We sell small camera drones to pilots who fly freestyle outdoors and film it in 4K.
We need our own FPV quadcopter with an HD camera, in the 2.5-inch propeller class, sold without a battery.

1. Volume: 1,500 a year.
2. Carrying: with propellers fitted it stays within a 165 mm square.
3. Mass: at most 140 g ready to fly with the heaviest pack.
4. Thrust: 5 N in all at full throttle, from a 7.4 V two-cell pack.
5. Packs: up to 70 x 18 x 13 mm and 31 to 40 g, with an XT30 plug. They are changed in the field without tools and stay put in every manoeuvre.
6. Flight time: 3 minutes of mixed flying on 550 mAh.
7. It carries the DJI O3 air unit (30.5 x 32.5 x 14.5 mm, 28 g, M1.6 threads on a 25.5 mm square in its top, 7.4 to 26.4 V, 9 W). Its camera is 20 mm between the side faces, weighs 8.4 g and has two M2 threads in each side, 10 mm apart.
8. The camera's upward angle can be set anywhere from 15 to 35 degrees and holds in flight.
9. A propeller is changed in the field with no small parts to lose.
10. Control comes from our customers' 2.4 GHz transmitters.
11. Use is outdoors in dry weather, 0 to 35 °C.
12. Motors may not be bought complete; late deliveries have stopped our line before.
13. Factory cost: at most 150 euros, without air unit, camera and battery.
14. We assemble, wind and solder in house. Suppliers cover casting, moulding, machining, grinding, sheet metal, stamping, rubber, printing, plating, composites and circuit boards.

# The design

**1. What the air has to carry**

The air unit and camera weigh 36.4 g and the heaviest pack 40 g, so 140 g leaves little over 60 g for everything else. I aim for 83 g without the pack and 123 g with it. Hovering then takes 0.123 x 9.81 / 4 = 0.30 N a rotor. Full thrust is 1.25 N a rotor, 4.1 times the weight. At that thrust everything on board feels 5 / 0.123 = 41 m/s², which loads the pack's holder with 1.6 N. With a 31 g pack it is 5 / 0.114 = 44 m/s², and the camera cage takes 1.6 N.

**2. Stack the air unit over the board, between the discs**

- *Air unit and board in line:* the air unit would have to lie between the propellers. At the 165 mm limit the axes are 100 mm apart and 65 mm discs leave a 35 mm gap, just enough for a 33.6 mm cage. The arms grow from 57.5 to 70.7 mm, all of it extra mass and bending.
- *Guard rings:* four rings 8 mm high and 1 mm thick weigh about 4 x π x 67 x 8 x 1 mm³ = 6.7 g in nylon. They would use up nearly all the reserve in flight time. Open blades cut fingers, so the flight computer keeps the motors off until a switch on the transmitter arms them, and stops them until the next arming once the radio link has failed for a second.
- *Chosen:* an open square X with a 115 mm motor diagonal. The board lies on the frame, the air unit above it and the pack below.

The axes are 81.3 mm apart. The cage's front corners stand 34.0 mm from the nearest axis and the blade tips reach 32.5 mm, which leaves 1.5 mm. A 110 mm diagonal would bring each axis 2.5 mm closer, and the blades would hit the cage.

**3. A plate that lets air and radio through**

The frame is one routed plate, 2.5 mm thick. Each arm is a 3.2 mm spar between two 2.6 mm struts, with long windows for the propellers' air. Three motor leads, 2.6 mm wide side by side, lie on the spar under tape.

Carbon laminate is stiffer and tougher. It also costs more, conducts, and screens the control aerial that trails below. The cost aim and the radio decide for phenolic laminate. Thrust bends the arm at its root with at most 1.25 x 39.5 / (8.4 x 2.5² / 6) = 5.6 MPa, so flight loads are small. Crashes are the open risk: the arms' strength in one has to be worked out, and the plate thickened if it falls short.

**4. Motors of our own, turning the propellers directly**

Each motor is an outrunner with a 12 mm stator, nine teeth and twelve magnets.

- *Torque:* at 11,420 rpm/V it gives 0.84 mN m an ampere. With 8.8 A, less 0.5 A of losses, that is 7.0 mN m. The propeller is estimated to take 7 mN m at 36,000 rpm, so there is no spare.
- *Speed:* unloaded, the motor would reach 11,420 x 7.4 = 84,500 rpm. The flight computer therefore caps it at 36,000.
- *Current:* there is no sensor, and with the speed cap alone a motor slowed by grass could burn out and start a fire. The controllers therefore limit each motor's voltage to its speed / 11,420 plus what drives 8.8 A through its measured resistance. One held at that limit below 10,000 rpm for half a second is cut off until the next arming; a free one passes that speed in an estimated 0.1 s.
- *Stator:* six 0.35 mm sheets make 2.1 mm. Sheets of 0.2 mm would lose less at the 3.6 kHz of full speed, but ten would be needed. Cost decides.
- *Rotor:* a turned 7075 bell carries a steel flux ring, with a 0.2 mm air gap inside the magnets.
- *Bearings:* two 1.5 x 4 x 2 mm ball bearings sit 5.1 mm apart between centres. Thrust passes from the shaft through an E-clip and a shim to the lower one, with 0.05 mm of float.

The motors stay open, because the airflow cools them and the brief asks only for dry weather.

**5. Propellers that pull off**

Two screws a propeller would be small parts to lose in grass. Three crush ribs grip the 1.49 mm shaft instead. They must hold 7 mN m / 0.745 mm = 9.4 N round its surface, and 1.25 N of lift along it. A pin pushed up through the frame backs the shaft while a propeller is pressed on. Loose, it would be one more small part to lose, so it is fixed in a handle 80 mm long and 15 mm thick, to be sold with each craft; neither is in the model yet. It stands 6 mm out of the handle; from the motor screws' heads to the shaft's end it needs 1.3 + 2.5 - 1.5 = 2.3 mm. The blades are moulded in PA6, which flows into sections of 0.5 to 1.25 mm and takes knocks. Polycarbonate holds its shape better in damp air but is harder to fill so thin. Two moulds give the two hands.

**6. One canopy for air unit, camera and antennas**

Four arches rise from the stack screws to a cage with 0.3 mm of play round the air unit. Two 1 mm cheeks clamp the camera. Its upper screws are the pivot and its lower ones run in curved slots, whose ends stop it at 10 and 40 degrees. At full thrust the camera pulls with at most 8.4 g x 44 m/s² x 6 mm = 2.2 mN m; I estimate the screws' friction at 30.

Windows on all sides, arches and ears would need a mould with several slides. At 1,500 a year, nylon powder printing avoids that tool.

Silicone grommets under the feet carry both board and canopy. They are squeezed from 6.6 to 5.6 mm and soften motor vibration for the gyroscope. The canopy's feet also bear on the screws' heads, so the camera gains less.

**7. A battery net that stretches**

A rigid tray needs a latch and fits one thickness of pack. I use a flat TPU net, 1.2 mm thick, on two bosses. The pack goes in across the craft, and the rim and bands swing down round it. They stretch by about a tenth and press with an estimated 23 N, against the 1.6 N needed. The net moulds flat in a simple two-part tool. A 2 mm rubber pad keeps the pack 1.5 mm off the nuts above.

**8. Current, signals and leads**

- One board holds computer, gyroscope, 2.4 GHz receiver, converters and motor controllers.
- The pack feeds it through an XT30 that takes 30 A for short times and two 18 AWG leads. Full throttle takes an estimated 29 A from it, for seconds only; the motors' leads carry more in all, at a lower voltage. One ampere to spare is too little on an estimate, so the current and the plug's heating must be measured.
- A converter on the board gives the air unit 10 V. It draws 9 W / 10 V = 0.9 A through a six-wire harness with keyed plugs, rated 1 A at the board.
- The video antennas' leads are threaded through ears at the cage's rear, clear above the blades.

**How each piece is made**

- Frame: routed phenolic laminate. Inside corners of 1.1 mm radius suit a 2 mm cutter.
- Canopy: printed PA12, with screw holes opened to 2.4 and 2 mm.
- Battery net: moulded TPU. Pad: die-cut EPDM.
- Motor base and bell: 7075, turned, then milled. Flux ring: turned steel, plated.
- Shaft: stainless 420, turned, hardened and ground.
- Stator sheets: stamped. Lead ring: laser-cut laminate.
- Propellers: moulded PA6. Flight board: FR4, etched and reflowed.
- Propeller pin: steel dowel, 3 x 20 mm, pressed into a turned PA6 handle.
- Bought: bearings, magnets, screws, grommets, connectors, antennas, capacitor.

**Order of assembly**

1. Press two nuts into the frame.
2. Stack, coat and wind the stator. Fit bearings, lead ring and stator to the base, then solder and sleeve the three leads. Bond flux ring and magnets to the bell. Insert the shaft with its clip and shim from below and press the bell on against a 0.05 mm feeler. Balance the motor and measure its resistance.
3. Screw the motors on from below and stick on the pad.
4. Set the board on its grommets, solder the motor and battery leads, and tape the spars.
5. Fit the canopy, then the net. Tighten the stack screws until the grommets stand 5.6 mm high.
6. Thread the video antennas. Slide in the air unit from the front, screw it to the roof from above and plug it in.
7. Load the settings. Check the arming switch, the stop on loss of the radio link, the cut-off of a motor whose bell is held still and the senses of turning, then press on the propellers, with the pin through the frame backing each shaft.
8. Clip in the control antenna and clamp the camera.

For service, the air unit comes out forwards once camera and control antenna are off and its screws and plugs undone. A new motor needs three solder joints, and its resistance in the settings.

**Check against the brief**

- Volume: not shown. Three moulds, a stamping die and a cutting die suit it; our hours for 6,000 motors a year have to be worked out.
- 165 mm square: met, 81.3 + 65 = 146.3 mm.
- 140 g: met, 123 g.
- 5 N: to be tested. Torque has no margin, and the blades' rounded edges cost some drag. If thrust is short because the motors don't reach 36,000 rpm, the winding needs more turns a tooth; if they do reach it, the speed cap must rise as well.
- Pack change and hold: to be tested.
- 3 minutes: to be tested. At an estimated 8 A, 80% of 550 mAh lasts 0.55 x 0.8 x 60 / 8 = 3.3 minutes.
- Air unit and camera: met, with a 31.1 mm bay for 30.5 mm, roof holes on a 25.5 mm square, cheeks 20 mm apart with screws at 10 mm, and 10 V.
- Camera angle: range met, 10 to 40 degrees; hold to be tested.
- Propeller change: to be tested. There are no loose parts on the craft, and the pin that backs the shaft sits in its 80 mm handle. What remains is the ribs' grip, new and after several changes.
- 2.4 GHz control: receiver on board; its protocol must match the transmitters', which the buyer has yet to name; range to be tested.
- 0 to 35 °C: to be tested. The board needs the propellers' air and would overheat if run long in still air. The computer therefore reads its temperature and, while the motors are disarmed, cuts off the air unit at 75 °C, ten short of the 85 °C that the motor controllers stand. A transistor behind the converter, not yet in the model, is to do it: a step-up converter that is off still passes the pack's 7.4 V, and the air unit would run on.
- Motors not bought complete: met.
- 150 euros: not costed; quotes and our hours are needed before release. Phenolic frame, printed canopy and thicker stator sheets serve it.

Weak spots still open: arms that may break in a crash; 1.5 mm between blades and a cage on soft mounts, whose sway has to be measured and the diagonal lengthened if they can touch; no battery fuse, as on all such craft, though a short could start a fire. The plus lead needs a fuse that carries 29 A for seconds.

design.py (build123d, millimetres) builds the pieces and their assembly, and ends with product, the parts list, where each made piece names the folder of its shop programs. Its other words: bodies: what moves as one, the first standing still; joins: how the copies of a body hold; joints: a tree, each at 0 in the pose drawn; holds_by: the pair that keeps a setting, or hand, or load; flexible: thin and springy; stops: copies that meet at the end of a range; cables: drawn only; order: each copy with the way it comes from, and how far; show: about six seconds of the product at work; in_place: wound, tied or threaded where it sits; yearly: how many are made in a year; spec: the ratings, loads, sizes and flows of such a product; drives: what moves each axis; tools: tool points with their payload; balances: it walks, flies, swims or balances. Part 1 of 2:

FILE: design.py
"""A 2.5-inch FPV quadcopter, tail toward -Y."""
import math

from build123d import *


UP = (Align.CENTER, Align.CENTER, Align.MIN)
DECK = 10  # top of the frame above the floor, which the hanging plug touches; the heights below count from it

# Frame
DIAGONAL = 115
ARM = DIAGONAL / 2
MOTOR_XY = ARM / math.sqrt(2)
FRAME_T = 2.5
WAIST_CORNER, WAIST_R = 10, 32
ARM_EDGE = [(55, 6, 2.8), (57.4, 4.6, 1.2), (60.3, 7, 2.8)]  # along the diagonal, across it, corner radius
ARM_TIP, TIP_R, TIP_HOLE_D, TIP_HOLE_AT = 69, 2.6, 2.5, 64.5
STRUT_W, SPAR_W = 2.6, 3.2  # each arm is a middle spar between two struts
ARM_WINDOW_FROM, ARM_WINDOW_TO, WINDOW_CORNER = 18, 46, 1.1
PORT = [(7, 1.7), (14.7, 1.7), (14.7, 10.3), (10.3, 10.3)]  # half a port under the board's sockets
PORT_R, CENTRE_HOLE_D = 1.1, 5
M2_CLEAR, M16_CLEAR = 2.2, 1.8
M2_PRINTED, M16_PRINTED = 2.4, 2  # clearance holes in the printed pieces
MOTOR_PCD, MOTOR_RELIEF_D = 9, 4  # standard motor face: 4 x M2 on a 9 mm circle
STACK_SQUARE = 25.5  # standard whoop board pattern, turned 45 degrees
STACK_R = STACK_SQUARE / math.sqrt(2)
STACK_HOLE = 2.1  # close, so that the screws locate the stack
PRESS_NUT_D, PRESS_NUT_L, PRESS_NUT_SEAT, PRESS_NUT_FLANGE, PRESS_NUT_T = 3.2, 2, 3.15, 4.6, 0.5  # knurled, under the side screws

# Motor, size 1202
LOBE_D, LOBE_H, BASE_WEB_D, LOBE_FILLET = 3.6, 1.6, 8, 0.8
STEP_D, STEP_Z = 6.6, 2.3  # seat of the lead ring
SHOULDER_D, STATOR_Z = 5.9, 4
TUBE_D, TUBE_Z, TUBE_BORE = 5.16, 7.1, 3.2
BEARING_D, BEARING_W, BEARING_RACE_D, SEAT_D = 4, 2, 2.2, 3.99  # ball bearing 681XZZ
BALLS, BALL_D, BALL_PCD = 7, 0.65, 2.7
SHAFT_D, SHAFT_FROM, SHAFT_TO = 1.5, -1.5, 14.6
GROUND_D = SHAFT_D - 0.01  # the shaft as ground: it slips through a bearing at the low limit of ISO 492
SHIM_D, SHIM_T, END_FLOAT = 2.3, 0.2, 0.05  # the bell is pressed down onto the upper bearing with a feeler of that float under the lower one
CLIP_D, CLIP_T, GROOVE_D = 2.9, 0.3, 1.2  # DIN 6799 size 1.2
GROOVE_W, GROOVE_Z = 0.4, -END_FLOAT - SHIM_T - CLIP_T  # the standard has 0.34
STATOR_D, STATOR_BORE, YOKE_D, SHOE_D = 12, 5.2, 6.6, 11
TEETH, TOOTH_W, SLOT_MOUTH, EPOXY = 9, 1.4, 0.9, 0.08
SHEET_T, SHEETS = 0.35, 6
STACK_H = SHEET_T * SHEETS
COIL_LAYERS = [(3.4, 2.2, 3.8), (4.0, 2.6, 4.2), (4.6, 3, 4.2)]  # from radius, width, height
COIL_LAYER_T, LINK_RING_D, LINK_RING_W = 0.65, 9, 0.4
LEAD_RING_D, LEAD_RING_T, LEAD_NOTCH_W, LEAD_NOTCH_AT = 10.4, 0.5, 4.2, 3.7
LEAD_PITCH, LEAD_D, LEAD_SLOPE = 0.9, 0.8, 12  # 26 AWG in thin FEP
LEAD_RISE = [(5.6, 2.2, -3.4), (3.7, 0.4, -1.6), (2, 0, -0.05)]  # a lead's way up to its pad, counted from the pad: along the arm, across it, up
TAIL_D, JOINT_FROM, JOINT_TO = 0.45, 2, 4  # along the slope from the link ring
JOINT_PITCH, JOINT_SLEEVE_D, JOINT_SLEEVE_FROM, JOINT_SLEEVE_L = 1.25, 1.2, 1, 4.5  # each joint has a sleeve of its own
SLEEVE_FROM, SLEEVE_L, SLEEVE_WALL = 1.4, 6.3, 0.2
BELL_D, RING_BORE = 15.8, 14.6
RING_Z, SEAM_Z, RIM_Z, SEAT_Z = 3.7, 6.9, 8.7, 9.8
DISH_D, DISH_Z, DISH_ANGLE = 13.6, 8.4, 30  # the cone runs down inside the rim to this circle
SEAT_FACE_D, CONE_D, RIM_BORE = (DISH_D + way * 2 * (z - DISH_Z) / math.tan(math.radians(DISH_ANGLE)) for way, z in ((-1, SEAT_Z), (-1, RIM_Z), (1, RIM_Z)))
SPIGOT_L, BELL_BORE, BELL_ROOF_Z, BELL_BOSS_D, BOSS_LEAD_IN = 0.8, 13.6, 7.7, 2.2, 0.1
COMB_L, COMB_ARC = 1, 5.5  # the spigot ends in twelve teeth that space the magnets and steady the ring
SPOKES, SPOKE_W, VENT_FROM_D, VENT_TO_D, VENT_R = 6, 1.1, 7.4, 13.5, 0.8
PRESS = 0.02  # interference of the shaft and the plugs
POLES, MAGNET_T, MAGNET_H, MAGNET_ARC, GLUE_LINE = 12, 1.1, 2.3, 24, 0.02
SPIGOT_D = RING_BORE - GLUE_LINE  # the flux ring slips on and is bonded with retaining compound
EDGE = 0.15

# Propeller: 65 mm, three blades. Smoke nylon fills blades this thin, where polycarbonate would need a 1 mm slab
BLADES, HUB_D, HUB_H = 3, 9.2, 3.8
HUB_BORE, HUB_BOSS_D, HUB_WALL, HUB_ROOF = GROUND_D - 0.01, 3.7, 1.1, 1.2  # cored from below
HUB_DRAFT, POCKET_DRAFT = 0.5, 1
HUB_HOLE_D, HUB_HOLES_APART = 2, 5  # T-mount holes, empty on this motor
RIB_D, RIB_GRIP, RIB_LEAD_IN, RELIEF_D, RELIEF_L = 0.5, 0.2, 0.6, 1.6, 2  # crush ribs in the bore
BLADE_EDGE, CAMBER = 0.5, 0.04  # both edges are rounded to this thickness, the least that fills
BLADE = [  # radius, leading edge (y, z), trailing edge (y, z), thickness
    (3.7, 2.2, 3.1, -2.1, 0.5, 1.25), (6.5, 3.0, 3.3, -3.1, 0.4, 1.1), (10, 3.7, 3.6, -4.0, 0.4, 0.9),
    (15, 3.8, 3.9, -4.4, 1.0, 0.8), (20, 3.1, 3.8, -4.4, 1.6, 0.75), (25, 1.9, 3.5, -4.2, 2.1, 0.7),
    (29, 0.4, 3.1, -4.0, 2.2, 0.65), (31.3, -1.1, 2.7, -3.8, 2.2, 0.6), (32.3, -2.2, 2.45, -3.5, 2.2, 0.55)]
AEROFOIL = [(0, 0), (0.1, 0.35), (0.3, 0.75), (0.55, 1), (0.78, 1), (0.94, 0.62), (1, 0)]  # from the trailing edge: share of the chord, share of the thickness
THRUST = 1.25  # newtons at full throttle
ROTORS = {  # side, end, sense (1: anticlockwise from above), angle of the first blade
    "rear right": (1, -1, 1, -48), "front right": (1, 1, -1, -74), "front left": (-1, 1, 1, -21), "rear left": (-1, -1, -1, -147)}

# Flight board, in its own axes u and v
BOARD_Z, BOARD_T, BOARD_TURN = 2.9, 1, -45
BOARD_W, BOARD_RECESS, EAR_D, EAR_HOLE = 29, 0.6, 4.5, 3.2
BOARD_RECESSES = {0: (-2.6, 3.6), 90: (-3.6, 9.5), 270: (-3.6, 9.5)}  # edge, from, to
BATTERY_PADS, BATTERY_HOLE = {"plus": (12.4, -4.4), "minus": (12.4, -7.6)}, 2.2
MOTOR_PADS = {"rear right": (13.1, 7), "front right": (7, 13.1), "front left": (-13.1, -7), "rear left": (-7, -13.1)}
MOTOR_PAD_PITCH, MOTOR_HOLE, MOTOR_SOCKET_IN = 1.9, 1.1, 0.9
VIDEO_SOCKET_AT, ANTENNA_SOCKETS = (-8.7, 4.9), {"top": (-6.8, 11.5), "bottom": (-4.2, 11.5)}
EDGE_PADS_AT, EDGE_PAD_PITCH, EDGE_PADS = (-13.3, 3), 1.45, ["+10V", "GND", "TX1", "RX1", "SBUS", "TX3", "RX3", "+5V", "GND"]
COMPUTER_AT, COMPUTER_W, CHIP_H = (-0.6, -3.3), 7, 0.9
GROMMET_D, GROMMET_H, GROMMET_BORE = 4.5, 5.6, 2  # as squeezed, by 15%, between the canopy's foot and the frame
CAP_D, CAP_L, CAP_FROM, CAP_Z, CAP_PITCH, CAP_LEAD_D = 5, 9, 4.3, 7.6, 2, 0.6  # it lies beside the coil, 1 clear of the air unit
BED_U, BED_L, BED_W, BED_H = -1.5, 3, 3.4, 2.2  # silicone under the capacitor
CAP_KNEE_U, CAP_PAD_U, CAP_FOOT, CAP_FOOT_W, CAP_FOOT_H, CAP_SLEEVE_D = 8.1, 9.9, 2, 1.4, 0.9, 1.5
SH_W, SH_L, SH_H, SH_PITCH, SH_WALL = 8, 4.25, 2.9, 1, 0.4
SH_DEPTH, SH_OUT, SH_KEY = 3, 2, 0.6  # how far the plug goes in and stands out, and its two keys

# Canopy
CAGE_W, CAGE_REAR, CAGE_FRONT, CAGE_R = 33.6, -17.7, 17, 3
POST_FACET = 1.8
CAGE_Z, CAGE_TOP, BAR_T, CAGE_PLAY = 10.4, 26.9, 1.2, 0.3
WINDOW_W, SIDE_WINDOW_W, WINDOW_R = 26, 23, 1.6
ROOF_WINDOW, CORNER_PAD, SCALLOP, SCALLOP_R = 26.6, 10.3, 2.4, 22
FOOT_R, FOOT_TOP, FOOT_IN = 2.4, 9.5, 0.7
ARCH_OVER = [(2.4, FOOT_TOP), (4.2, 10.7), (6.3, 11.9), (8.8, 12.5), (11.4, 12.7)]
ARCH_UNDER = [(2.6, GROMMET_H), (3.3, 6.6), (5.2, 8), (9.4, 9.8), (13.3, CAGE_Z)]
EAR_X, EAR_Y, EAR_H, EAR_W = 16.5, -18.3, 2.7, 3.3
EAR_ROOT_X, EAR_ROOT_Y, EAR_BEVELS, EAR_BORE = 13.2, -12, (1.3, 0.3), 1.2  # the bevel of the outer corner, below and above
COAX_D, CLIP_BORE, CLIP_GAP, CLIP_MOUTH = 1.1, 1, 0.9, 1.5
JAW_T, JAW_SLOT = 1.2, 0.5  # a slot behind the bore of each T antenna clip frees one jaw, which springs by 0.2
JAW_SLOT_AT = (EAR_W - JAW_SLOT) / 2 - JAW_T
PIVOT_Y, PIVOT_Z, CHEEK_T, CHEEK_R = 29, 37.8, 1, 2.4
CHEEK_ROOT_Y, CHEEK_ROOT_X, CHEEK_TAPER_TOP = 14.6, 13, 36
GUSSET_FROM, GUSSET_TO = 20, 23  # from each front post to its cheek
TILT, TILT_MIN, TILT_MAX = 25, 10, 40
T_Y, T_Z, T_L, T_EYE_W = 20.6, 24.3, 52, 2

# Air unit and camera (DJI O3)
UNIT_W, UNIT_L, UNIT_H, UNIT_R, UNIT_Z = 30.5, 32.5, 11.8, 2, 13
UNIT_WALL, LID_T, LID_HUMP, FLOOR_HUMP = 0.7, 0.5, 0.8, 1.9
UNIT_SQUARE, UNIT_BOSS, UNIT_THREAD = 25.5, 5, 4  # M1.6 corner threads
VENT_PITCH, VENT_W, VENT_Z, VENTS = 2.4, 1.05, 5.2, 7
UNIT_BOARDS, UNIT_BOARD_T, SHIELD_H = (2.9, 7.1), 0.8, 1.3
PLUG_W, PLUG_H, PLUG_Z, PLUG_OUT, PLUG_IN, PLUG_KEY = 9.1, 3, 10.3, 1, 3, 1
SOCKET_W, SOCKET_H = 9.9, 3.6
HARNESS = ["red", "black", "white", "grey", "brown", "yellow"]  # 10 V, ground, TX, RX, ground, control
WIRE_D, WIRE_PITCH = 0.8, 1.05
HARNESS_WAY = [(0.7, -20.6, 20.6), (1.3, -21, 16.5), (2.4, -19.8, 13.2), (2.7, -16.6, 11.7), (3.9, -13, 10.7), (6, -8, 9.3), (6.5, -2, 8.9), (4.5, 3, 9), (1, 6.5, 9.4)]
HARNESS_LOOP_R = 2.4  # where the wires turn down into the board's socket
TWIST_R, TWIST_PITCH, TWIST_START = 1, 9, [180, 240, 120, 300, 60, 0]
CAMERA_PORT, CAMERA_CABLE_D, CAMERA_OUTLET_Z = (-4, 9), 1.6, -5.6
CAMERA_LOOP = [(-4.6, 7.3, 28.9), (-6.2, 3.2, 30.2), (-7.6, -2.2, 29.3), (-6, -7.3, 27.8), (-1, -9, 26.7), (3.4, -5.5, 26.5), (3.6, 1, 26.5), (1.2, 9, 26.7), (0, 17, 26.5)]  # slack for the tilt
UFL_X, UFL_BAY_W, UFL_BAY_H, UFL_BAY_L = 4.7, 15.6, 2, 2.6
UFL_IN, UFL_D, UFL_H = 1.3, 1.7, 0.6  # the U.FL sockets under the roof of their bay
CAMERA_W, CAMERA_H, CAMERA_CHAMFER = 20, 19.5, 3.3
CAMERA_BACK, CAMERA_SEAM, CAMERA_FRONT, CAMERA_DROP = -9, -5.5, 3, 5  # from the pivot
CAMERA_WALL, CAMERA_BOARD_Y, CAMERA_SCREWS, CAMERA_THREAD = 0.8, -2.2, 10, 3
COVER_SCREW_D, COVER_SCREW_L, COVER_HEAD_D, COVER_HEAD_H, COVER_SEAT = 1.2, 5.5, 1.8, 0.5, 3.2  # sunk in the scoops
BAND_W, BAND_R, BAND_T, BAND_TO = 13, 3.5, 0.5, -0.3  # the middle band of the back wraps over the shell's top and bottom
WING_R, SCOOP_DEPTH, SCOOP_R, SCOOP_FROM = 1.8, 2.4, 2.2, 4.7  # the scoops begin so far above and below the camera's middle
OUTLET_W, OUTLET_H, OUTLET_OUT = 6.4, 3.6, 0.7
COVER_SCREWS = [(x * 8, z * 6.4 - CAMERA_DROP) for x in (1, -1) for z in (1, -1)]
LENS_D, LENS_L, LENS_THREAD_D, GLASS_D = 15.5, 8.4, 12, 12.5
ANTENNA_STEM, ANTENNA_TIP, ANTENNA_TIP_D = 4.2, 8, 0.4
ANTENNA_LEAN = {1: (4, 18), -1: (8.5, 21)}  # right and left: how far sleeve and tip are bent over on their pliant lead
ANTENNA = [(1.4, 0), (1.4, 2.2), (2.4, 3), (2.4, 13.6), (1.45, 15.4), (1.45, 18.6), (0, 18.6)]  # radius, height

# Battery holder, pad, tape and plug
# The holder's outlines are corners (x, y, radius) in its front right quarter.
HOLDER_RIM = [(18, 0, 6), (10.2, 17.6, 12), (0, 26.8, 4)]
HOLDER_SLIT = [(15.6, 0, 5), (9.7, 13.6, 0.4), (9.7, 7.5, 9), (13.6, 0, 4)]  # between rim and inner band
HOLDER_EYE = [(4, 6.6, 12), (10.4, 3, 0.4), (7.6, 8.4, 10), (7.6, 18.6, 1), (5.2, 18.6, 1), (3.2, 15.1, 1)]  # passes a micro-B plug's overmould, 10.6 x 8.5
HOLDER_RING = [(11.8, 0, 1.2), (3.5, 4.6, 10)]  # inside of the middle ring
HOLDER_T, HOLDER_H, HOLDER_BOSS = 1.2, 4, 7
NUT_FLOOR, NUT_AF, NUT_H = 1.2, 3.8, 1.6  # the soft pocket is smaller than its nut and grips it
PAD_L, PAD_W, PAD_T, PAD_R, PAD_HOLE = 48, 12, 2, 4, 5.2  # keeps a 70 x 18 x 13 pack 1.5 off the press nuts
TAPE_FROM, TAPE_L, TAPE_T = 25, 10.5, 0.3  # along the diagonal; two turns thick
TAPE = [(0, 2.1, 1.4), (0.25, 2.7, 2.1), (0.5, 2.9, 2.4), (0.75, 2.8, 2.2), (1, 2.4, 1.7)]  # share of its length, half width, height of its hump
TAPED_LEADS = [(1.5, 0.5), (1, 0.7), (0.5, 1.3), (0, 0.5)]  # the leads bow up under the hump: share of its length, height
XT_W, XT_H, XT_L, XT_PITCH, XT_WALL, XT_DEPTH, XT_PIN_D = 10.2, 5.2, 10, 5, 0.55, 6, 2  # XT30U-M
XT_COLLAR_D, XT_COLLAR_H, XT_GRIP_W, XT_GRIP_L, XT_GRIP_H = 3, 0.4, 6.5, 4, 0.2
XT_OVERALL, XT_CUP_D, XT_CUP_L = 13.7, 1.5, 3  # solder cups
BATTERY_LEAD_D, TINNED_D, SHRINK_D = 2.2, 2, 2.8  # 18 AWG silicone wire
XT_AT, XT_TURN = (26.9, -46, -7), (1, 4, 11)
HEAD_D, HEAD_H = 3.5, 1.3  # M2 button head
SCREW_L = {"Motor screw": 4.5, "Camera screw": 3, "Short stack screw": 12, "Long stack screw": 16, "Air unit screw": 5}


def polar(r, angle):
    return r * math.cos(math.radians(angle)), r * math.sin(math.radians(angle))


def turned(x, y, angle):
    c, s = polar(1, angle)
    return x * c - y * s, x * s + y * c


def rounded(corners):
    """A face inside the corners (x, y, radius), each rounded to its own radius."""
    points, arcs = [Vector(c[0], c[1]) for c in corners], []
    for k, (*_, r) in enumerate(corners):
        at = points[k]
        back, on = (points[k - 1] - at).normalized(), (points[(k + 1) % len(points)] - at).normalized()
        half = math.radians(back.get_angle(on)) / 2
        reach = r / math.tan(half)
        arcs.append((at + back * reach, at + (back + on).normalized() * (r / math.sin(half) - r), at + on * reach))
    with BuildSketch() as face:
        with BuildLine():
            for k, arc in enumerate(arcs):
                Line(arcs[k - 1][2], arc[0])
                if corners[k][2]:
                    ThreePointArc(*arc)
        make_face()
    return face.sketch


def turned_part(profile):
    """A solid of revolution about Z from its half section (radius, height)."""
    with BuildPart() as part:
        with BuildSketch(Plane.XZ):
            Polygon(*profile, align=None)
        revolve(axis=Axis.Z)
    return part.part


def on_board(u, v, z):
    return (*turned(u, v, BOARD_TURN), z)


MOTORS = [(side * MOTOR_XY, end * MOTOR_XY) for side, end, *_ in ROTORS.values()]
MOTOR_HOLES = [polar(MOTOR_PCD / 2, 45 + 90 * k) for k in range(4)]
MOTOR_SCREWS = [turned(ARM + x, y, 90 * k - 45) for k in range(4) for x, y in MOTOR_HOLES]
STACK = [(0, -STACK_R), (0, STACK_R), (STACK_R, 0), (-STACK_R, 0)]
TIP_HOLES = [polar(TIP_HOLE_AT, 45 + 90 * k) for k in range(4)]
UNIT_SCREWS = [(x * UNIT_SQUARE / 2, y * UNIT_SQUARE / 2) for x in (1, -1) for y in (1, -1)]
STRUT_ANGLE = math.degrees(math.atan2(WAIST_CORNER - ARM_EDGE[0][1], ARM_EDGE[0][0] - WAIST_CORNER))
WAIST_CENTRE = WAIST_CORNER * math.sqrt(2) + WAIST_R / math.sin(math.radians(45 + STRUT_ANGLE))
LEAD_Z = STEP_Z + LEAD_RING_T
TAILS = Plane((LINK_RING_W - LINK_RING_D / 2 + 0.1, 0, LEAD_Z + 0.25), x_dir=(0, 1, 0), z_dir=Vector(-1, 0, 0).rotate(Axis.Y, -LEAD_SLOPE))


# ---------------------------------------------------------------- airframe
def frame_sketch():
    arm = [*((s, -t, r) for s, t, r in ARM_EDGE), (ARM_TIP, 0, TIP_R), *ARM_EDGE[::-1], (WAIST_CORNER, WAIST_CORNER, WAIST_R)]
    outline = rounded([(*turned(s, t, 45 + 90 * k), r) for k in range(4) for s, t, r in arm])
    port = rounded([(s, t, PORT_R) for s, t in [*PORT, *((t, s) for s, t in PORT[-2::-1])]])
    centre = Vector(polar(WAIST_CENTRE, 45))
    bend = centre + Vector(polar(WAIST_R + STRUT_W, -90 - STRUT_ANGLE))
    root = Vector(ARM_WINDOW_FROM, centre.Y - math.sqrt((WAIST_R + STRUT_W) ** 2 - (centre.X - ARM_WINDOW_FROM) ** 2))
    end = Vector(ARM_WINDOW_TO, bend.Y - (ARM_WINDOW_TO - bend.X) * math.tan(math.radians(STRUT_ANGLE)))
    with BuildSketch() as window:
        with BuildLine():
            RadiusArc(root, bend, -(WAIST_R + STRUT_W))
            Polyline(bend, end, (end.X, SPAR_W / 2), (root.X, SPAR_W / 2), root)
        make_face()
        fillet([v for v in window.vertices() if abs(v.X - bend.X) > 1], WINDOW_CORNER)
        mirror(about=Plane.XZ)
    with BuildSketch() as plate:
        add(outline)
        with PolarLocations(0, 4, 45):
            add(window.sketch, mode=Mode.SUBTRACT)
            add(port, mode=Mode.SUBTRACT)
    return plate.sketch


def make_frame():
    with BuildPart() as frame:
        extrude(frame_sketch(), amount=FRAME_T, dir=(0, 0, -1))
        with Locations(*MOTOR_SCREWS):
            Hole(M2_CLEAR / 2)
        with Locations(*STACK):
            Hole(STACK_HOLE / 2)
        with Locations(*((x, y, -FRAME_T) for x, y in STACK[2:])):
            Cylinder(PRESS_NUT_SEAT / 2, PRESS_NUT_L, align=UP, mode=Mode.SUBTRACT)
        with Locations(*MOTORS):
            Hole(MOTOR_RELIEF_D / 2)
        with Locations(*TIP_HOLES):
            Hole(TIP_HOLE_D / 2)
        Hole(CENTRE_HOLE_D / 2)
    return frame.part


def arch(inside, outside, span):
    """The arch on the -Y side: it sweeps from two posts down and out to a foot on the stack screw."""
    toe = -STACK_R - FOOT_R
    with BuildPart() as leg:
        with BuildSketch(Plane.XZ):
            with BuildLine():
                Spline(*ARCH_OVER)
                Polyline(ARCH_OVER[-1], (span, ARCH_OVER[-1][1]), (span, CAGE_Z), ARCH_UNDER[-1])
                Spline(*ARCH_UNDER)
                Polyline(ARCH_UNDER[0], (0, GROMMET_H), (0, FOOT_TOP), ARCH_OVER[0])
            make_face()
            mirror(about=Plane.YZ)
        extrude(amount=-toe + 1)
        with BuildSketch():
            with BuildLine():
                Spline((0, toe), (FOOT_R, toe + 0.7), (ARCH_OVER[2][0], (toe + 3 * outside) / 4), (ARCH_OVER[-1][0], outside), tangents=[(1, 0), (1, 0)])
                Polyline((ARCH_OVER[-1][0], outside), (span, outside), (span, inside), (0, inside), (0, toe))
            make_face()
            mirror(about=Plane.YZ)
        extrude(amount=CAGE_TOP, mode=Mode.INTERSECT)
    return leg.part


def cheek():
    """The right side of the neck, with its gusset, the pivot hole and the tilt slot."""
    pivot = Vector(PIVOT_Y, PIVOT_Z)
    swing = lambda r, tilt: pivot + Vector(polar(r, tilt - 90))
    root, under = Vector(CHEEK_ROOT_Y, CAGE_TOP), UNIT_Z + UNIT_H + CAGE_PLAY
    lean = math.degrees(math.atan2(*tuple(pivot - root)[1::-1]) + math.asin(CHEEK_R / (pivot - root).length))
    shoulder = pivot + Vector(polar(CHEEK_R, lean + 90))
    nose, face, post = Vector(polar(CHEEK_R, TILT_MAX)), CAMERA_W / 2 + CHEEK_T, UNIT_W / 2 + CAGE_PLAY
    spare = math.degrees((M2_PRINTED - 2) / 2 / CAMERA_SCREWS)  # the slot's ends meet the screw at the limits
    track = Edge.make_three_point_arc(*(swing(CAMERA_SCREWS, a) for a in (TILT_MIN + spare, TILT, TILT_MAX - spare)))
    with BuildPart() as side:
        with BuildSketch(Plane.YZ.offset(CAMERA_W / 2)):
            with BuildLine():
                Polyline(swing(CAMERA_SCREWS + CHEEK_R, TILT_MIN), swing(CAMERA_SCREWS + CHEEK_R, 0), (CAGE_FRONT, under), (root.X, under), root, shoulder)
                RadiusArc(shoulder, pivot + nose, CHEEK_R)
                Line(pivot + nose, swing(CAMERA_SCREWS, TILT_MAX) + nose)
                RadiusArc(swing(CAMERA_SCREWS, TILT_MAX) + nose, swing(CAMERA_SCREWS + CHEEK_R, TILT_MAX), CHEEK_R)
                RadiusArc(swing(CAMERA_SCREWS + CHEEK_R, TILT_MAX), swing(CAMERA_SCREWS + CHEEK_R, TILT_MIN), CAMERA_SCREWS + CHEEK_R)
            make_face()
        extrude(amount=CHEEK_ROOT_X - CAMERA_W / 2, dir=(1, 0, 0))
        with BuildSketch(Plane.XZ):  # it tapers from the roof to the pivot
            Polygon((CHEEK_ROOT_X, CAGE_TOP), (CHEEK_ROOT_X, 2 * PIVOT_Z), (face, 2 * PIVOT_Z), (face, CHEEK_TAPER_TOP), align=None)
        extrude(amount=-2 * PIVOT_Y, mode=Mode.SUBTRACT)
        with BuildSketch(Plane.XY.offset(under)):
            Polygon((CHEEK_ROOT_X, CAGE_FRONT), (post, CAGE_FRONT), (post, GUSSET_FROM), (CHEEK_ROOT_X, GUSSET_TO), align=None)
        extrude(amount=CAGE_TOP - under)
        with BuildSketch(Plane.YZ.offset(face)):  # seat of the clamping screw's head
            SlotArc(track, 2 * CHEEK_R + 0.2)
        extrude(amount=CHEEK_ROOT_X - face, mode=Mode.SUBTRACT)
        with BuildSketch(Plane.YZ):
            with Locations(pivot):
                Circle(M2_PRINTED / 2)
            SlotArc(track, M2_PRINTED)
        extrude(amount=CHEEK_ROOT_X, mode=Mode.SUBTRACT)
    return side.part


def clip_mouth():
    """The bore of an antenna clip, and its slit, which flares toward +X."""
    with BuildSketch() as mouth:
        Circle(CLIP_BORE / 2)
        flank = [(0, CLIP_GAP / 2), (CLIP_BORE * 0.7, CLIP_GAP / 2), (EAR_W / 2, CLIP_MOUTH / 2), (EAR_W, CLIP_MOUTH / 2)]
        Polygon(*((x, -y) for x, y in flank), *flank[::-1], align=None)
    return mouth.sketch


def antenna_ear(bay):
    """The right ear: a closed, bevelled block that flares into the rear bar; a video antenna's lead is threaded through it."""
    side, tip, low = EAR_X + EAR_W / 2, EAR_Y - EAR_W / 2, CAGE_TOP - EAR_H
    plan = rounded([(EAR_ROOT_X, CAGE_REAR, 0), (EAR_X - EAR_W / 2, tip, 1), (side, tip, 0), (side, EAR_Y + EAR_W, 2), (CAGE_W / 2, EAR_ROOT_Y, 0), (EAR_ROOT_X, EAR_ROOT_Y, 0)])
    with BuildPart() as ear:
        with BuildSketch(Plane.XY.offset(low)):
            add(plan)
            add(bay, mode=Mode.SUBTRACT)
        extrude(amount=EAR_H)
        with Locations((EAR_X, EAR_Y, CAGE_TOP)):
            CounterSinkHole(EAR_BORE / 2, EAR_BORE / 2 + 2 * EDGE, counter_sink_angle=90)
        for z, bevel in zip((low, CAGE_TOP), EAR_BEVELS):
            with BuildSketch(Plane.XY.offset(z)):
                Polygon((side - bevel - 1, tip - 1), (side + 1, tip - 1), (side + 1, tip + bevel + 1), align=None)
        loft(mode=Mode.SUBTRACT)
    return ear.part


def antenna_eye():
    """The right eye for the T antenna, on the front post; its lower jaw springs."""
    mouth = clip_mouth()
    with BuildPart() as eye:
        with BuildSketch(Plane.YZ.offset(UNIT_W / 2 + CAGE_PLAY)):
            with Locations((T_Y + EAR_W / 2, T_Z)):
                RectangleRounded(T_Y + EAR_W - CAGE_FRONT, EAR_W, 0.3, align=(Align.MAX, Align.CENTER))
            with Locations((T_Y, T_Z)):
                add(mouth, mode=Mode.SUBTRACT)
            with Locations(((T_Y + CAGE_FRONT) / 2, T_Z - JAW_SLOT_AT)):
                SlotOverall(T_Y - CAGE_FRONT, JAW_SLOT, mode=Mode.SUBTRACT)
        extrude(amount=T_EYE_W)
    return eye.part


def make_canopy():
    half, room, lid = CAGE_W / 2, UNIT_W / 2 + CAGE_PLAY, UNIT_Z + UNIT_H
    back, roof, sill = -UNIT_L / 2 - CAGE_PLAY, CAGE_TOP - BAR_T, ARCH_OVER[-1][1]
    flank = [(half - POST_FACET, CAGE_REAR, 0), (half, CAGE_REAR + POST_FACET, 0), (half, CAGE_FRONT, 1)]
    plan = rounded([*flank, *((-x, y, r) for x, y, r in flank[::-1])])
    bay = rounded([(room, back, UNIT_R), (room, CAGE_FRONT + 1, 0), (-room, CAGE_FRONT + 1, 0), (-room, back, UNIT_R)])
    rear_window, side_window = (rounded([(w / 2, sill, WINDOW_R), (w / 2, lid, 0.3), (-w / 2, lid, 0.3), (-w / 2, sill, WINDOW_R)]) for w in (WINDOW_W, SIDE_WINDOW_W))
    with BuildPart() as canopy:
        # cage: four posts under a roof frame; the air unit slides in from the front, where the roof is open for its camera cable
        with BuildSketch(Plane.XY.offset(CAGE_Z)):
            add(plan)
        extrude(amount=CAGE_TOP - CAGE_Z)
        with BuildSketch():
            add(bay)
        extrude(amount=lid, mode=Mode.SUBTRACT)
        with BuildSketch(Plane.XZ):
            add(rear_window)
            Rectangle(2 * ARCH_OVER[-1][0], lid, align=UP[1:])
            Rectangle(2 * CORNER_PAD - 1, roof, align=UP[1:])
        extrude(amount=CAGE_W, both=True, mode=Mode.SUBTRACT)
        with BuildSketch(Plane.YZ):
            add(side_window)
            Rectangle(SIDE_WINDOW_W - 2 * WINDOW_R, roof, align=UP[1:])
        extrude(amount=CAGE_W, both=True, mode=Mode.SUBTRACT)
        with BuildSketch(Plane.XY.offset(lid)):
            RectangleRounded(ROOF_WINDOW, 2 * CORNER_PAD - 1, 2)
            RectangleRounded(2 * CORNER_PAD - 1, ROOF_WINDOW, 2)
            Rectangle(2 * CORNER_PAD - 1, CAGE_W, align=UP[1:])
        extrude(amount=CAGE_TOP - lid, mode=Mode.SUBTRACT)
        # the rear bar and the side bars are hollowed to let a key down to the stack screws
        with BuildSketch(Plane.XY.offset(lid)):
            with Locations(*(polar(STACK_R + SCALLOP_R - SCALLOP, 90 * k) for k in (2, 3, 4))):
                Circle(SCALLOP_R)
        extrude(amount=CAGE_TOP - lid, mode=Mode.SUBTRACT)
        # four arches, each ending in a foot
        add(arch(back + FOOT_IN, CAGE_REAR, half - CAGE_R))
        add(arch(back + FOOT_IN, -CAGE_FRONT, half - 1), rotation=(0, 0, 180))
        for turn in (90, -90):
            add(arch(-room, -half, half - CAGE_R), rotation=(0, 0, turn))
        with Locations(*((x, y, GROMMET_H) for x, y in STACK)):
            Cylinder(M2_PRINTED / 2, FOOT_TOP, align=UP, mode=Mode.SUBTRACT)
        with Locations(*((x, y, FOOT_TOP) for x, y in STACK)):
            Cylinder(HEAD_D / 2 + 0.3, UNIT_Z - FOOT_TOP, align=UP, mode=Mode.SUBTRACT)
        with Locations(*((x, y, lid) for x, y in UNIT_SCREWS)):
            Cylinder(M16_PRINTED / 2, CAGE_TOP - lid, align=UP, mode=Mode.SUBTRACT)
        for side in (antenna_ear(bay), antenna_eye(), cheek()):
            add(side)
            mirror(side, about=Plane.YZ)
    return canopy.part


def make_battery_holder():
    """A flat net on two bosses: a pointed rim, two bowed inner bands, and a ring between them. The pack goes in across the craft;
    rim and bands swing down round it like bails, and grip it as they stretch by about a tenth."""
    across_x = lambda corners: [*corners, *((x, -y, r) for x, y, r in corners[::-1] if y)]
    across_y = lambda corners: [*corners, *((-x, y, r) for x, y, r in corners[::-1] if x)]
    rim, ring = (rounded(across_x(across_y(quarter))) for quarter in (HOLDER_RIM, HOLDER_RING))
    eye, slit = rounded(across_y(HOLDER_EYE)), rounded(across_x(HOLDER_SLIT))
    with BuildPart() as holder:
        with BuildSketch(Plane.XY.offset(-HOLDER_H)):
            add(rim)
            add(ring, mode=Mode.SUBTRACT)
            with PolarLocations(0, 2):
                add([eye, slit], mode=Mode.SUBTRACT)
        extrude(amount=HOLDER_T)
        with BuildSketch(Plane.XY.offset(-HOLDER_H)):
            with Locations(*STACK[:2]):
                Circle(HOLDER_BOSS / 2)
            with PolarLocations(0, 2):
                add(eye, mode=Mode.SUBTRACT)
        extrude(amount=HOLDER_H)
        with BuildSketch(Plane.XY.offset(-NUT_FLOOR)):
            with Locations(*STACK[:2]):
                RegularPolygon(NUT_AF / 2, 6, major_radius=False)
        extrude(amount=NUT_FLOOR - HOLDER_H, mode=Mode.SUBTRACT)
        with Locations(*STACK[:2]):
            Hole(M2_PRINTED / 2)
    return holder.part


def make_battery_pad():
    with BuildPart() as pad:
        with BuildSketch():
            RectangleRounded(PAD_L, PAD_W, PAD_R)
            with Locations(*STACK[2:]):
                Circle(PAD_HOLE / 2, mode=Mode.SUBTRACT)
        extrude(amount=-PAD_T)
    return pad.part


def tape_section(share, half, top, inset):
    """Tight under the spar, and humped over the leads."""
    x, foot, floor, w = share * TAPE_L, SPAR_W / 2 + TAPE_T - inset, inset - FRAME_T - TAPE_T, half - inset
    crown = Edge.make_spline([(x, w, 0), (x, 0, top - inset), (x, -w, 0)], [(0, 0, 1), (0, -1, 0), (0, 0, -1)])
    return Face(Wire([crown, *Wire.make_polygon([(x, -w, 0), (x, -foot, floor), (x, foot, floor), (x, w, 0)], close=False).edges()]))


def make_tape_wrap():
    """Cloth tape round an arm's spar and the three leads on it; X runs out along the arm."""
    with BuildPart() as tape:
        loft([tape_section(*row, 0) for row in TAPE])
        loft([tape_section(*row, TAPE_T) for row in TAPE], mode=Mode.SUBTRACT)
    return tape.part


# ---------------------------------------------------------------- motor; its leads leave toward -X
def base_sketch():
    with BuildSketch() as lobes:
        Circle(BASE_WEB_D / 2)
        with Locations(*MOTOR_HOLES):
            Circle(LOBE_D / 2)
        fillet([v for v in lobes.vertices() if abs(math.hypot(v.X, v.Y) - BASE_WEB_D / 2) < 0.01 and abs(v.Y) > 0.01], LOBE_FILLET)
    return lobes.sketch


def make_motor_base():
    with BuildPart() as base:
        extrude(base_sketch(), amount=LOBE_H)
        for d, z in ((STEP_D, STEP_Z), (SHOULDER_D, STATOR_Z), (TUBE_D, TUBE_Z)):
            Cylinder(d / 2, z, align=UP)
        Hole(TUBE_BORE / 2)
        with Locations((0, 0, 0), (0, 0, TUBE_Z - BEARING_W)):
            Cylinder(SEAT_D / 2, BEARING_W, align=UP, mode=Mode.SUBTRACT)
        mouths = [e for e in base.edges().filter_by(GeomType.CIRCLE) if abs(e.radius - SEAT_D / 2) < 0.01 and not 1 < e.center().Z < TUBE_Z - 1]
        chamfer(mouths, EDGE)
        with Locations(*MOTOR_HOLES):
            Hole(1)  # M2
    return base.part


def slot_sketch(lining=0):
    """One winding slot, between the teeth that lie half a pitch to each side of +X."""
    with BuildSketch() as slot:
        Circle(SHOE_D / 2 - lining)
        Circle(YOKE_D / 2 + lining, mode=Mode.SUBTRACT)
        apex = (TOOTH_W / 2 + lining) / math.sin(math.pi / TEETH)
        Polygon((apex, 0), Vector(apex, 0) + Vector(polar(STATOR_D, -180 / TEETH)), Vector(apex, 0) + Vector(polar(STATOR_D, 180 / TEETH)), align=None, mode=Mode.INTERSECT)
        with Locations((SHOE_D / 2 + 0.3, 0)):
            Rectangle(1.6, SLOT_MOUTH - 2 * lining)
    return slot.sketch


def make_lamination():
    slot = slot_sketch()
    with BuildPart() as sheet:
        with BuildSketch():
            Circle(STATOR_D / 2)
            Circle(STATOR_BORE / 2, mode=Mode.SUBTRACT)
            with PolarLocations(0, TEETH, 180 / TEETH):
                add(slot, mode=Mode.SUBTRACT)
        extrude(amount=SHEET_T)
    return sheet.part


def make_tooth_insulation():
    """The epoxy coat on the stack's end faces and in its slots, which keeps the wire off the steel's edges."""
    slot, lined = slot_sketch(), slot_sketch(EPOXY)
    with BuildPart() as coat:
        with BuildSketch(Plane.XY.offset(-EPOXY)):
            Circle(STATOR_D / 2 - 2 * EPOXY)
            Circle(SHOULDER_D / 2 + EPOXY, mode=Mode.SUBTRACT)
            with PolarLocations(0, TEETH, 180 / TEETH):
                add(lined, mode=Mode.SUBTRACT)
        extrude(amount=STACK_H + 2 * EPOXY)
        with BuildSketch():
            Circle(STATOR_D / 2)
            with PolarLocations(0, TEETH, 180 / TEETH):
                add(slot, mode=Mode.SUBTRACT)
        extrude(amount=STACK_H, mode=Mode.SUBTRACT)
    return coat.part


def make_winding():
    """Nine coils in three phases, the ring of wire that links them under the stack, and three tails with their solder joints."""
    middle = STATOR_Z + STACK_H / 2
    with BuildPart() as coil:
        for radius, width, height in COIL_LAYERS:
            with BuildPart() as layer:
                with BuildSketch(Plane.YZ.offset(radius)):
                    with Locations((0, middle)):
                        RectangleRounded(width, height, width * 0.4)
                extrude(amount=COIL_LAYER_T)
                chamfer(layer.faces().filter_by(Plane.YZ).edges(), EDGE)
        with Locations((YOKE_D / 2, 0, middle)):
            Box(STATOR_D, TOOTH_W + 2 * EPOXY + 0.02, STACK_H + 2 * EPOXY + 0.02, mode=Mode.SUBTRACT)
    with BuildPart() as winding:
        with PolarLocations(0, TEETH):
            add(coil.part)
        with BuildSketch(Plane.XY.offset(LEAD_Z)):
            Circle(LINK_RING_D / 2)
            Circle(LINK_RING_D / 2 - LINK_RING_W, mode=Mode.SUBTRACT)
        extrude(amount=LINK_RING_W + 0.2)
        for d, start, end in ((TAIL_D, 0, JOINT_FROM), (LEAD_D, JOINT_FROM, JOINT_TO)):
            with BuildSketch(TAILS.offset(start)):
                with GridLocations(JOINT_PITCH, 0, 3, 1):
                    Circle(d / 2)
            extrude(amount=end - start)
    return winding.part


def lead_ring_sketch():
    with BuildSketch() as ring:
        Circle(LEAD_RING_D / 2)
        Circle(SHOULDER_D / 2 + 0.05, mode=Mode.SUBTRACT)
        with Locations((-LEAD_NOTCH_AT, 0)):
            RectangleRounded(LEAD_NOTCH_AT, LEAD_NOTCH_W, 0.4, align=(Align.MAX, Align.CENTER), mode=Mode.SUBTRACT)
    return ring.sketch


def make_lead_ring():
    with BuildPart() as ring:
        extrude(lead_ring_sketch(), amount=LEAD_RING_T)
    return ring.part


def make_joint_sleeve():
    """Heat shrink over one phase's joint; it laps onto the enamel and onto the lead's insulation."""
    with BuildPart() as sleeve:
        Cylinder(JOINT_SLEEVE_D / 2, JOINT_SLEEVE_L, align=UP)
        Hole(LEAD_D / 2)
    return sleeve.part


def make_lead_sleeve():
    """Heat shrink that bundles the three sleeved joints."""
    width = 2 * JOINT_PITCH + JOINT_SLEEVE_D
    with BuildPart() as sleeve:
        with BuildSketch(TAILS.offset(SLEEVE_FROM)):
            SlotOverall(width + 2 * SLEEVE_WALL, JOINT_SLEEVE_D + 2 * SLEEVE_WALL)
            SlotOverall(width, JOINT_SLEEVE_D, mode=Mode.SUBTRACT)
        extrude(amount=SLEEVE_L)
    return sleeve.part


def make_bearing_outer():
    """The outer ring with its two shields."""
    r, race, c = BEARING_D / 2, BEARING_RACE_D / 2 + 0.03, 0.1
    ring = turned_part([(race, c), (r - 0.35, c), (r - 0.35, 0), (r - c, 0), (r, c), (r, BEARING_W - c), (r - c, BEARING_W), (r - 0.35, BEARING_W), (r - 0.35, BEARING_W - c), (race, BEARING_W - c)])
    with BuildPart() as outer:
        add(ring)
        with Locations((0, 0, BEARING_W / 2)):
            Torus(BALL_PCD / 2, BALL_D / 2 + 0.02, mode=Mode.SUBTRACT)
    return outer.part


def make_bearing_inner():
    """The inner ring with its balls."""
    with BuildPart() as ring:
        Cylinder(BEARING_RACE_D / 2, BEARING_W, align=UP)
        with Locations((0, 0, BEARING_W / 2)):
            with PolarLocations(BALL_PCD / 2, BALLS, 20):
                Sphere(BALL_D / 2)
        Hole(SHAFT_D / 2)
    return ring.part


def make_shaft():
    with BuildPart() as shaft:
        with Locations((0, 0, SHAFT_FROM)):
            Cylinder(GROUND_D / 2, SHAFT_TO - SHAFT_FROM, align=UP)
        chamfer(shaft.edges().filter_by(GeomType.CIRCLE), EDGE)
        with BuildSketch(Plane.XY.offset(GROOVE_Z)):
            Circle(SHAFT_D)
            Circle(GROOVE_D / 2, mode=Mode.SUBTRACT)
        extrude(amount=GROOVE_W, mode=Mode.SUBTRACT)
    return shaft.part


def make_shim():
    with BuildPart() as shim:
        Cylinder(SHIM_D / 2, SHIM_T, align=UP)
        Hole(SHAFT_D / 2 + 0.02)
    return shim.part


def make_clip():
    with BuildPart() as clip:
        with BuildSketch():
            Circle(CLIP_D / 2)
            Circle(GROOVE_D / 2, mode=Mode.SUBTRACT)
            Polygon((0, 0), polar(CLIP_D, -50), polar(CLIP_D, 50), align=None, mode=Mode.SUBTRACT)
        extrude(amount=CLIP_T)
    return clip.part


def vent_sketch():
    """One window of the bell, between the spokes that lie half a pitch to each side of +X."""
    with BuildSketch() as vent:
        Circle(VENT_TO_D / 2)
        Circle(VENT_FROM_D / 2, mode=Mode.SUBTRACT)
        apex = Vector(SPOKE_W / 2 / math.sin(math.pi / SPOKES), 0)
        Polygon(apex, apex + Vector(polar(BELL_D, -180 / SPOKES)), apex + Vector(polar(BELL_D, 180 / SPOKES)), align=None, mode=Mode.INTERSECT)
        fillet([v for v in vent.vertices() if abs(v.Y) > 0.01], VENT_R)
    return vent.sketch


def make_bell():
    r, spigot, bore, foot = BELL_D / 2, SPIGOT_D / 2, (GROUND_D - PRESS) / 2, SEAM_Z - SPIGOT_L - COMB_L
    vent, gap = vent_sketch(), (360 / POLES - COMB_ARC) / 2
    with BuildPart() as bell:
        with BuildSketch(Plane.XZ):
            Polygon((bore, TUBE_Z + BOSS_LEAD_IN), (bore + BOSS_LEAD_IN, TUBE_Z), (BELL_BOSS_D / 2, TUBE_Z), (BELL_BOSS_D / 2, BELL_ROOF_Z), (BELL_BORE / 2, BELL_ROOF_Z),
                    (BELL_BORE / 2, foot), (spigot, foot), (spigot, SEAM_Z), (r, SEAM_Z), (r, RIM_Z - EDGE), (r - EDGE, RIM_Z), (RIM_BORE / 2, RIM_Z), (DISH_D / 2, DISH_Z),
                    (SEAT_FACE_D / 2, SEAT_Z), (bore + EDGE, SEAT_Z), (bore, SEAT_Z - EDGE), align=None)
        revolve(axis=Axis.Z)
        with BuildSketch(Plane.XY.offset(foot)):  # a seat for each magnet
            with PolarLocations(0, POLES):
                Polygon((1, 0), polar(BELL_BORE / 2 - 1, -gap), polar(BELL_D, -gap), polar(BELL_D, gap), polar(BELL_BORE / 2 - 1, gap), align=None)
        extrude(amount=COMB_L, mode=Mode.SUBTRACT)
        with BuildSketch():
            with PolarLocations(0, SPOKES):
                add(vent)
        extrude(amount=SEAT_Z, mode=Mode.SUBTRACT)
    return bell.part


def make_flux_ring():
    with BuildPart() as ring:
        with Locations((0, 0, RING_Z)):
            Cylinder(BELL_D / 2, SEAM_Z - RING_Z, align=UP)
        Hole(RING_BORE / 2)
        chamfer(ring.edges().filter_by(GeomType.CIRCLE).sort_by(SortBy.RADIUS)[-2:], EDGE)
        chamfer(ring.edges().filter_by(GeomType.CIRCLE).group_by(Axis.Z)[-1].sort_by(SortBy.RADIUS)[0], EDGE)
    return ring.part


def make_magnet():
    with BuildPart() as magnet:
        with BuildSketch(Plane.XZ.rotated((0, 0, -MAGNET_ARC / 2))):
            with Locations((RING_BORE / 2 - GLUE_LINE, SEAM_Z - SPIGOT_L)):
                Rectangle(MAGNET_T - GLUE_LINE, MAGNET_H, align=(Align.MAX, Align.MAX))
        revolve(axis=Axis.Z, revolution_arc=MAGNET_ARC)
    return magnet.part


def blade_line(row, sense, side):
    """Points from the trailing to the leading edge of a blade section: its back (side 1), camber line (0) or face (-1). Back and face end where the edges' rounding begins."""
    r, lead_y, lead_z, trail_y, trail_z, thick = row
    width, rise, points = lead_y - trail_y, lead_z - trail_z, []
    rounding = abs(side) * BLADE_EDGE * 0.4 / width
    for s, share in AEROFOIL:
        s = rounding + s * (1 - 2 * rounding)
        camber = 4 * CAMBER * width * s * (1 - s)
        half = (BLADE_EDGE + (thick - BLADE_EDGE) * share) / 2 * math.hypot(1, rise / width + 4 * CAMBER * (1 - 2 * s))
        points.append(Vector(r, sense * (trail_y + width * s), trail_z + rise * s + camber + side * half))
    return points


def blade(sense):
    sections, steps = [], list(range(len(AEROFOIL)))
    for row in BLADE:
        back, face = blade_line(row, sense, 1), blade_line(row, sense, -1)
        tail, nose = (Vector(row[0], sense * y, (back[k].Z + face[k].Z) / 2) for y, k in ((row[3], 0), (row[1], -1)))
        sections.append(Wire([Edge.make_spline(back, parameters=steps), Edge.make_three_point_arc(back[-1], nose, face[-1]),
                              Edge.make_spline(face[::-1], parameters=steps), Edge.make_three_point_arc(face[0], tail, back[0])]))
    return Solid.make_loft(sections)


def hub():
    with BuildPart() as drum:
        with BuildSketch():
            Circle(HUB_D / 2)
        extrude(amount=HUB_H, taper=HUB_DRAFT)
    return drum.part


def hub_pockets():
    """The two screw holes, and two pockets in the hub's underside between them."""
    with BuildPart() as pockets:
        with BuildSketch():
            Circle(HUB_D / 2 - HUB_WALL)
            Circle(HUB_BOSS_D / 2, mode=Mode.SUBTRACT)
            with GridLocations(HUB_HOLES_APART, 0, 2, 1):
                Circle(HUB_HOLE_D / 2 + HUB_WALL, mode=Mode.SUBTRACT)
        extrude(amount=HUB_H - HUB_ROOF, taper=POCKET_DRAFT)
        with BuildSketch():
            with GridLocations(HUB_HOLES_APART, 0, 2, 1):
                Circle(HUB_HOLE_D / 2 + HUB_H * math.tan(math.radians(HUB_DRAFT)))
        extrude(amount=HUB_H, taper=HUB_DRAFT)
    return pockets.part

def hub_bore():
    """The shaft's hole: its top centres the propeller, and three ribs that the shaft crushes hold it; each starts with a ramp."""
    r = RIB_D / 2
    rib = turned_part([(0, 0), (0.05, 0), (r, RIB_LEAD_IN), (r, HUB_H), (0, HUB_H)])
    with BuildPart() as bore:
        Cylinder(HUB_BORE / 2, HUB_H, align=UP)
        Cylinder(RELIEF_D / 2, RELIEF_L, align=UP)
        with PolarLocations((GROUND_D - RIB_GRIP) / 2 + r, BLADES):
            add(rib, mode=Mode.SUBTRACT)
    return bore.part


def propeller(sense):
    drum, wing, pockets, bore = hub(), blade(sense), hub_pockets(), hub_bore()
    with BuildPart() as prop:
        add(drum)
        with PolarLocations(0, BLADES):
            add(wing)
        add(pockets, mode=Mode.SUBTRACT)
        add(bore, mode=Mode.SUBTRACT)
    return prop.part


def make_propeller_ccw():
    return propeller(1)


def make_propeller_cw():
    return propeller(-1)


# ---------------------------------------------------------------- flight board and what hangs on it
def board_sketch():
    half = BOARD_W / 2
    with BuildSketch() as board:
        RectangleRounded(BOARD_W, BOARD_W, EAR_HOLE / 2)
        with GridLocations(STACK_SQUARE, STACK_SQUARE, 2, 2):
            Circle(EAR_D / 2)
        fillet([v for v in board.vertices() if abs(max(abs(v.X), abs(v.Y)) - half) < 0.01 and min(abs(v.X), abs(v.Y)) < STACK_SQUARE / 2], 1)
        for turn, (a, b) in BOARD_RECESSES.items():
            Polygon(*(turned(x, y, turn) for x, y in [(half + 0.1, a - 0.1), (half + 0.1, b + 0.1), (half - BOARD_RECESS, b - BOARD_RECESS), (half - BOARD_RECESS, a + BOARD_RECESS)]), align=None, mode=Mode.SUBTRACT)
        with GridLocations(STACK_SQUARE, STACK_SQUARE, 2, 2):
            Circle(EAR_HOLE / 2, mode=Mode.SUBTRACT)
    return board.sketch


def make_flight_board():
    with BuildPart() as board:
        extrude(board_sketch(), amount=BOARD_T)
    return board.part


def make_grommet():
    r, neck, bore, c = GROMMET_D / 2, EAR_HOLE / 2, GROMMET_BORE / 2, 0.25
    return turned_part([(bore, 0), (r - c, 0), (r, c), (r, BOARD_Z), (neck, BOARD_Z), (neck, BOARD_Z + BOARD_T), (r, BOARD_Z + BOARD_T), (r, GROMMET_H), (bore, GROMMET_H)])


def capacitor_lead(pad, side):
    """The corners of a lead, from the can to its pad. Z counts from the board's top."""
    middle, z = sum(p[1] for p in BATTERY_PADS.values()) / 2, CAP_Z - BOARD_Z - BOARD_T
    v = middle + side * CAP_PITCH / 2
    return Vector(CAP_FROM - 0.5, v, z), Vector(CAP_KNEE_U, v, z), Vector(CAP_PAD_U + 0.3, BATTERY_PADS[pad][1], CAP_FOOT_H / 2)


def make_capacitor():
    """A radial can lying over the board along -u; its leads bend down into the solder beside the battery pads."""
    leads = [capacitor_lead("plus", 1), capacitor_lead("minus", -1)]
    with BuildPart() as can:
        with BuildSketch(Plane.YZ.offset(CAP_FROM)):
            with Locations(((leads[0][0].Y + leads[1][0].Y) / 2, leads[0][0].Z)):
                Circle(CAP_D / 2)
        extrude(amount=-CAP_L)
        fillet(can.edges().filter_by(GeomType.CIRCLE), 0.7)
        for corners in leads:
            with BuildLine() as lead:
                FilletPolyline(*corners, radius=0.8)
            with BuildSketch(Plane(lead.line @ 0, z_dir=lead.line % 0)):
                Circle(CAP_LEAD_D / 2)
            sweep(path=lead.line)
            with BuildPart() as solder:
                with Locations((CAP_PAD_U, corners[-1].Y)):
                    Box(CAP_FOOT, CAP_FOOT_W, CAP_FOOT_H, align=UP)
                fillet(solder.edges().group_by(Axis.Z)[-1], 0.5)
    return can.part


def make_capacitor_sleeve():
    _, knee, foot = capacitor_lead("plus", 1)
    way = (foot - knee).normalized()
    with BuildPart() as sleeve:
        with BuildSketch(Plane(knee + way * 0.6, z_dir=way)):
            Circle(CAP_SLEEVE_D / 2)
            Circle(CAP_LEAD_D / 2, mode=Mode.SUBTRACT)
        extrude(amount=(foot - knee).length - 1.7)
    return sleeve.part


def make_capacitor_bed():
    """A bead of silicone that fixes the can to the board and to the computer chip under it."""
    v = sum(p[1] for p in BATTERY_PADS.values()) / 2
    with BuildPart() as bed:
        with BuildSketch(Plane.YZ.offset(BED_U)):
            with Locations((v - 0.2, 0)):
                Rectangle(BED_W, BED_H, align=UP[1:])
            with Locations((COMPUTER_AT[1], 0)):
                Rectangle(COMPUTER_W, CHIP_H, align=UP[1:], mode=Mode.SUBTRACT)
            with Locations((v, CAP_Z - BOARD_Z - BOARD_T)):
                Circle(CAP_D / 2, mode=Mode.SUBTRACT)
        extrude(amount=BED_L / 2, both=True)
    return bed.part


def plug_section(grown):
    """The section of the board's video plug; two notches along its lower edges key it."""
    w, h = SH_W - 2 * SH_WALL + grown, SH_H - 2 * SH_WALL + grown
    with BuildSketch() as section:
        with Locations((0, SH_H / 2)):
            Rectangle(w, h)
            with Locations((w / 2, -h / 2), (-w / 2, -h / 2)):
                Rectangle(2 * SH_KEY, SH_KEY, mode=Mode.SUBTRACT)
    return section.sketch


def make_video_socket():
    """Its mouth faces -u."""
    mouth = plug_section(0)
    with BuildPart() as socket:
        Box(SH_L, SH_W, SH_H, align=UP)
        with BuildSketch(Plane.YZ.offset(-SH_L / 2)):
            add(mouth)
        extrude(amount=SH_DEPTH, mode=Mode.SUBTRACT)
    return socket.part


def make_video_plug():
    section = plug_section(PRESS)
    with BuildPart() as plug:
        with BuildSketch(Plane.YZ.offset(-SH_L / 2 - SH_OUT)):
            add(section)
        extrude(amount=SH_OUT + SH_DEPTH)
        with BuildSketch(Plane.YZ.offset(-SH_L / 2 - SH_OUT)):
            with Locations((0, SH_H / 2)):
                with GridLocations(SH_PITCH, 0, len(HARNESS), 1):
                    Rectangle(WIRE_D, 1)
        extrude(amount=SH_OUT, mode=Mode.SUBTRACT)
    return plug.part


def make_xt30_housing():
    """Its mouth faces -Y."""
    section = lambda w, h, c: rounded([(w / 2, -h / 2, 0.4), (w / 2, h / 2, 0.4), (c - w / 2, h / 2, 0.3), (-w / 2, h / 2 - c, 0.3), (-w / 2, c - h / 2, 0.3), (c - w / 2, -h / 2, 0.3)])
    outer, inner, groove = section(XT_W, XT_H, 1.5), section(XT_W - 2 * XT_WALL, XT_H - 2 * XT_WALL, 1.2), section(XT_W - 0.5, XT_H - 0.5, 1.35)
    with BuildPart() as housing:
        with BuildSketch(Plane.XZ):
            add(outer)
        extrude(amount=-XT_L)
        with BuildSketch(Plane.XZ):
            add(inner)
        extrude(amount=-XT_DEPTH, mode=Mode.SUBTRACT)
        with BuildSketch(*(Plane.XZ.offset(k - XT_L) for k in (1, 2, 3))):
            Rectangle(2 * XT_W, 2 * XT_H)
            add(groove, mode=Mode.SUBTRACT)
        extrude(amount=-0.4, mode=Mode.SUBTRACT)
        with Locations((0.5, XT_L, XT_H / 2 - XT_WALL)):  # raised grip
            Box(XT_GRIP_W, XT_GRIP_L, XT_WALL + XT_GRIP_H, align=(Align.CENTER, Align.MAX, Align.MIN))
        with BuildSketch(Plane.XZ.offset(-XT_DEPTH)):  # a collar round each pin
            with GridLocations(XT_PITCH, 0, 2, 1):
                Circle(XT_COLLAR_D / 2)
        extrude(amount=XT_COLLAR_H)
        with BuildSketch(Plane.XZ):
            with GridLocations(XT_PITCH, 0, 2, 1):
                Circle(XT_PIN_D / 2)
        extrude(amount=-XT_L, mode=Mode.SUBTRACT)
    return housing.part


def make_xt30_pin():
    with BuildPart() as pin:
        with BuildSketch(Plane.XZ.offset(-1)):
            Circle(XT_PIN_D / 2)
        extrude(amount=1 - XT_OVERALL)
        fillet(pin.edges().sort_by(Axis.Y)[0], 0.6)
        with BuildSketch(Plane.XZ.offset(-XT_OVERALL)):
            Circle(XT_CUP_D / 2)
        extrude(amount=XT_CUP_L, mode=Mode.SUBTRACT)
        with BuildSketch(Plane.XZ):
            Rectangle(XT_PITCH, 0.25)
            Rectangle(0.25, XT_PITCH)
        extrude(amount=1 - XT_DEPTH, mode=Mode.SUBTRACT)
    return pin.part


# ---------------------------------------------------------------- air unit, camera and antennas
def vent_slots():
    reach, last = VENT_PITCH, (VENTS + 1) / 2 * VENT_PITCH
    with BuildSketch() as slots:
        with Locations((0, VENT_Z)):
            with GridLocations(VENT_PITCH, 0, VENTS, 1):
                SlotCenterToCenter(2 * reach * math.sqrt(2), VENT_W, rotation=45)
            with Locations((reach / 2 - last, reach / 2), (last - reach / 2, -reach / 2)):
                SlotCenterToCenter(reach * math.sqrt(2), VENT_W, rotation=45)
            with Locations((-last, reach), (last, -reach)):
                Circle(VENT_W / 2)
    return slots.sketch


def hump(z, height, foot, crown):
    with BuildPart() as raised:
        for level, (w, l) in ((z, foot), (z + height, crown)):
            with BuildSketch(Plane.XY.offset(level)):
                RectangleRounded(w, l, 1.5)
        loft()
    return raised.part
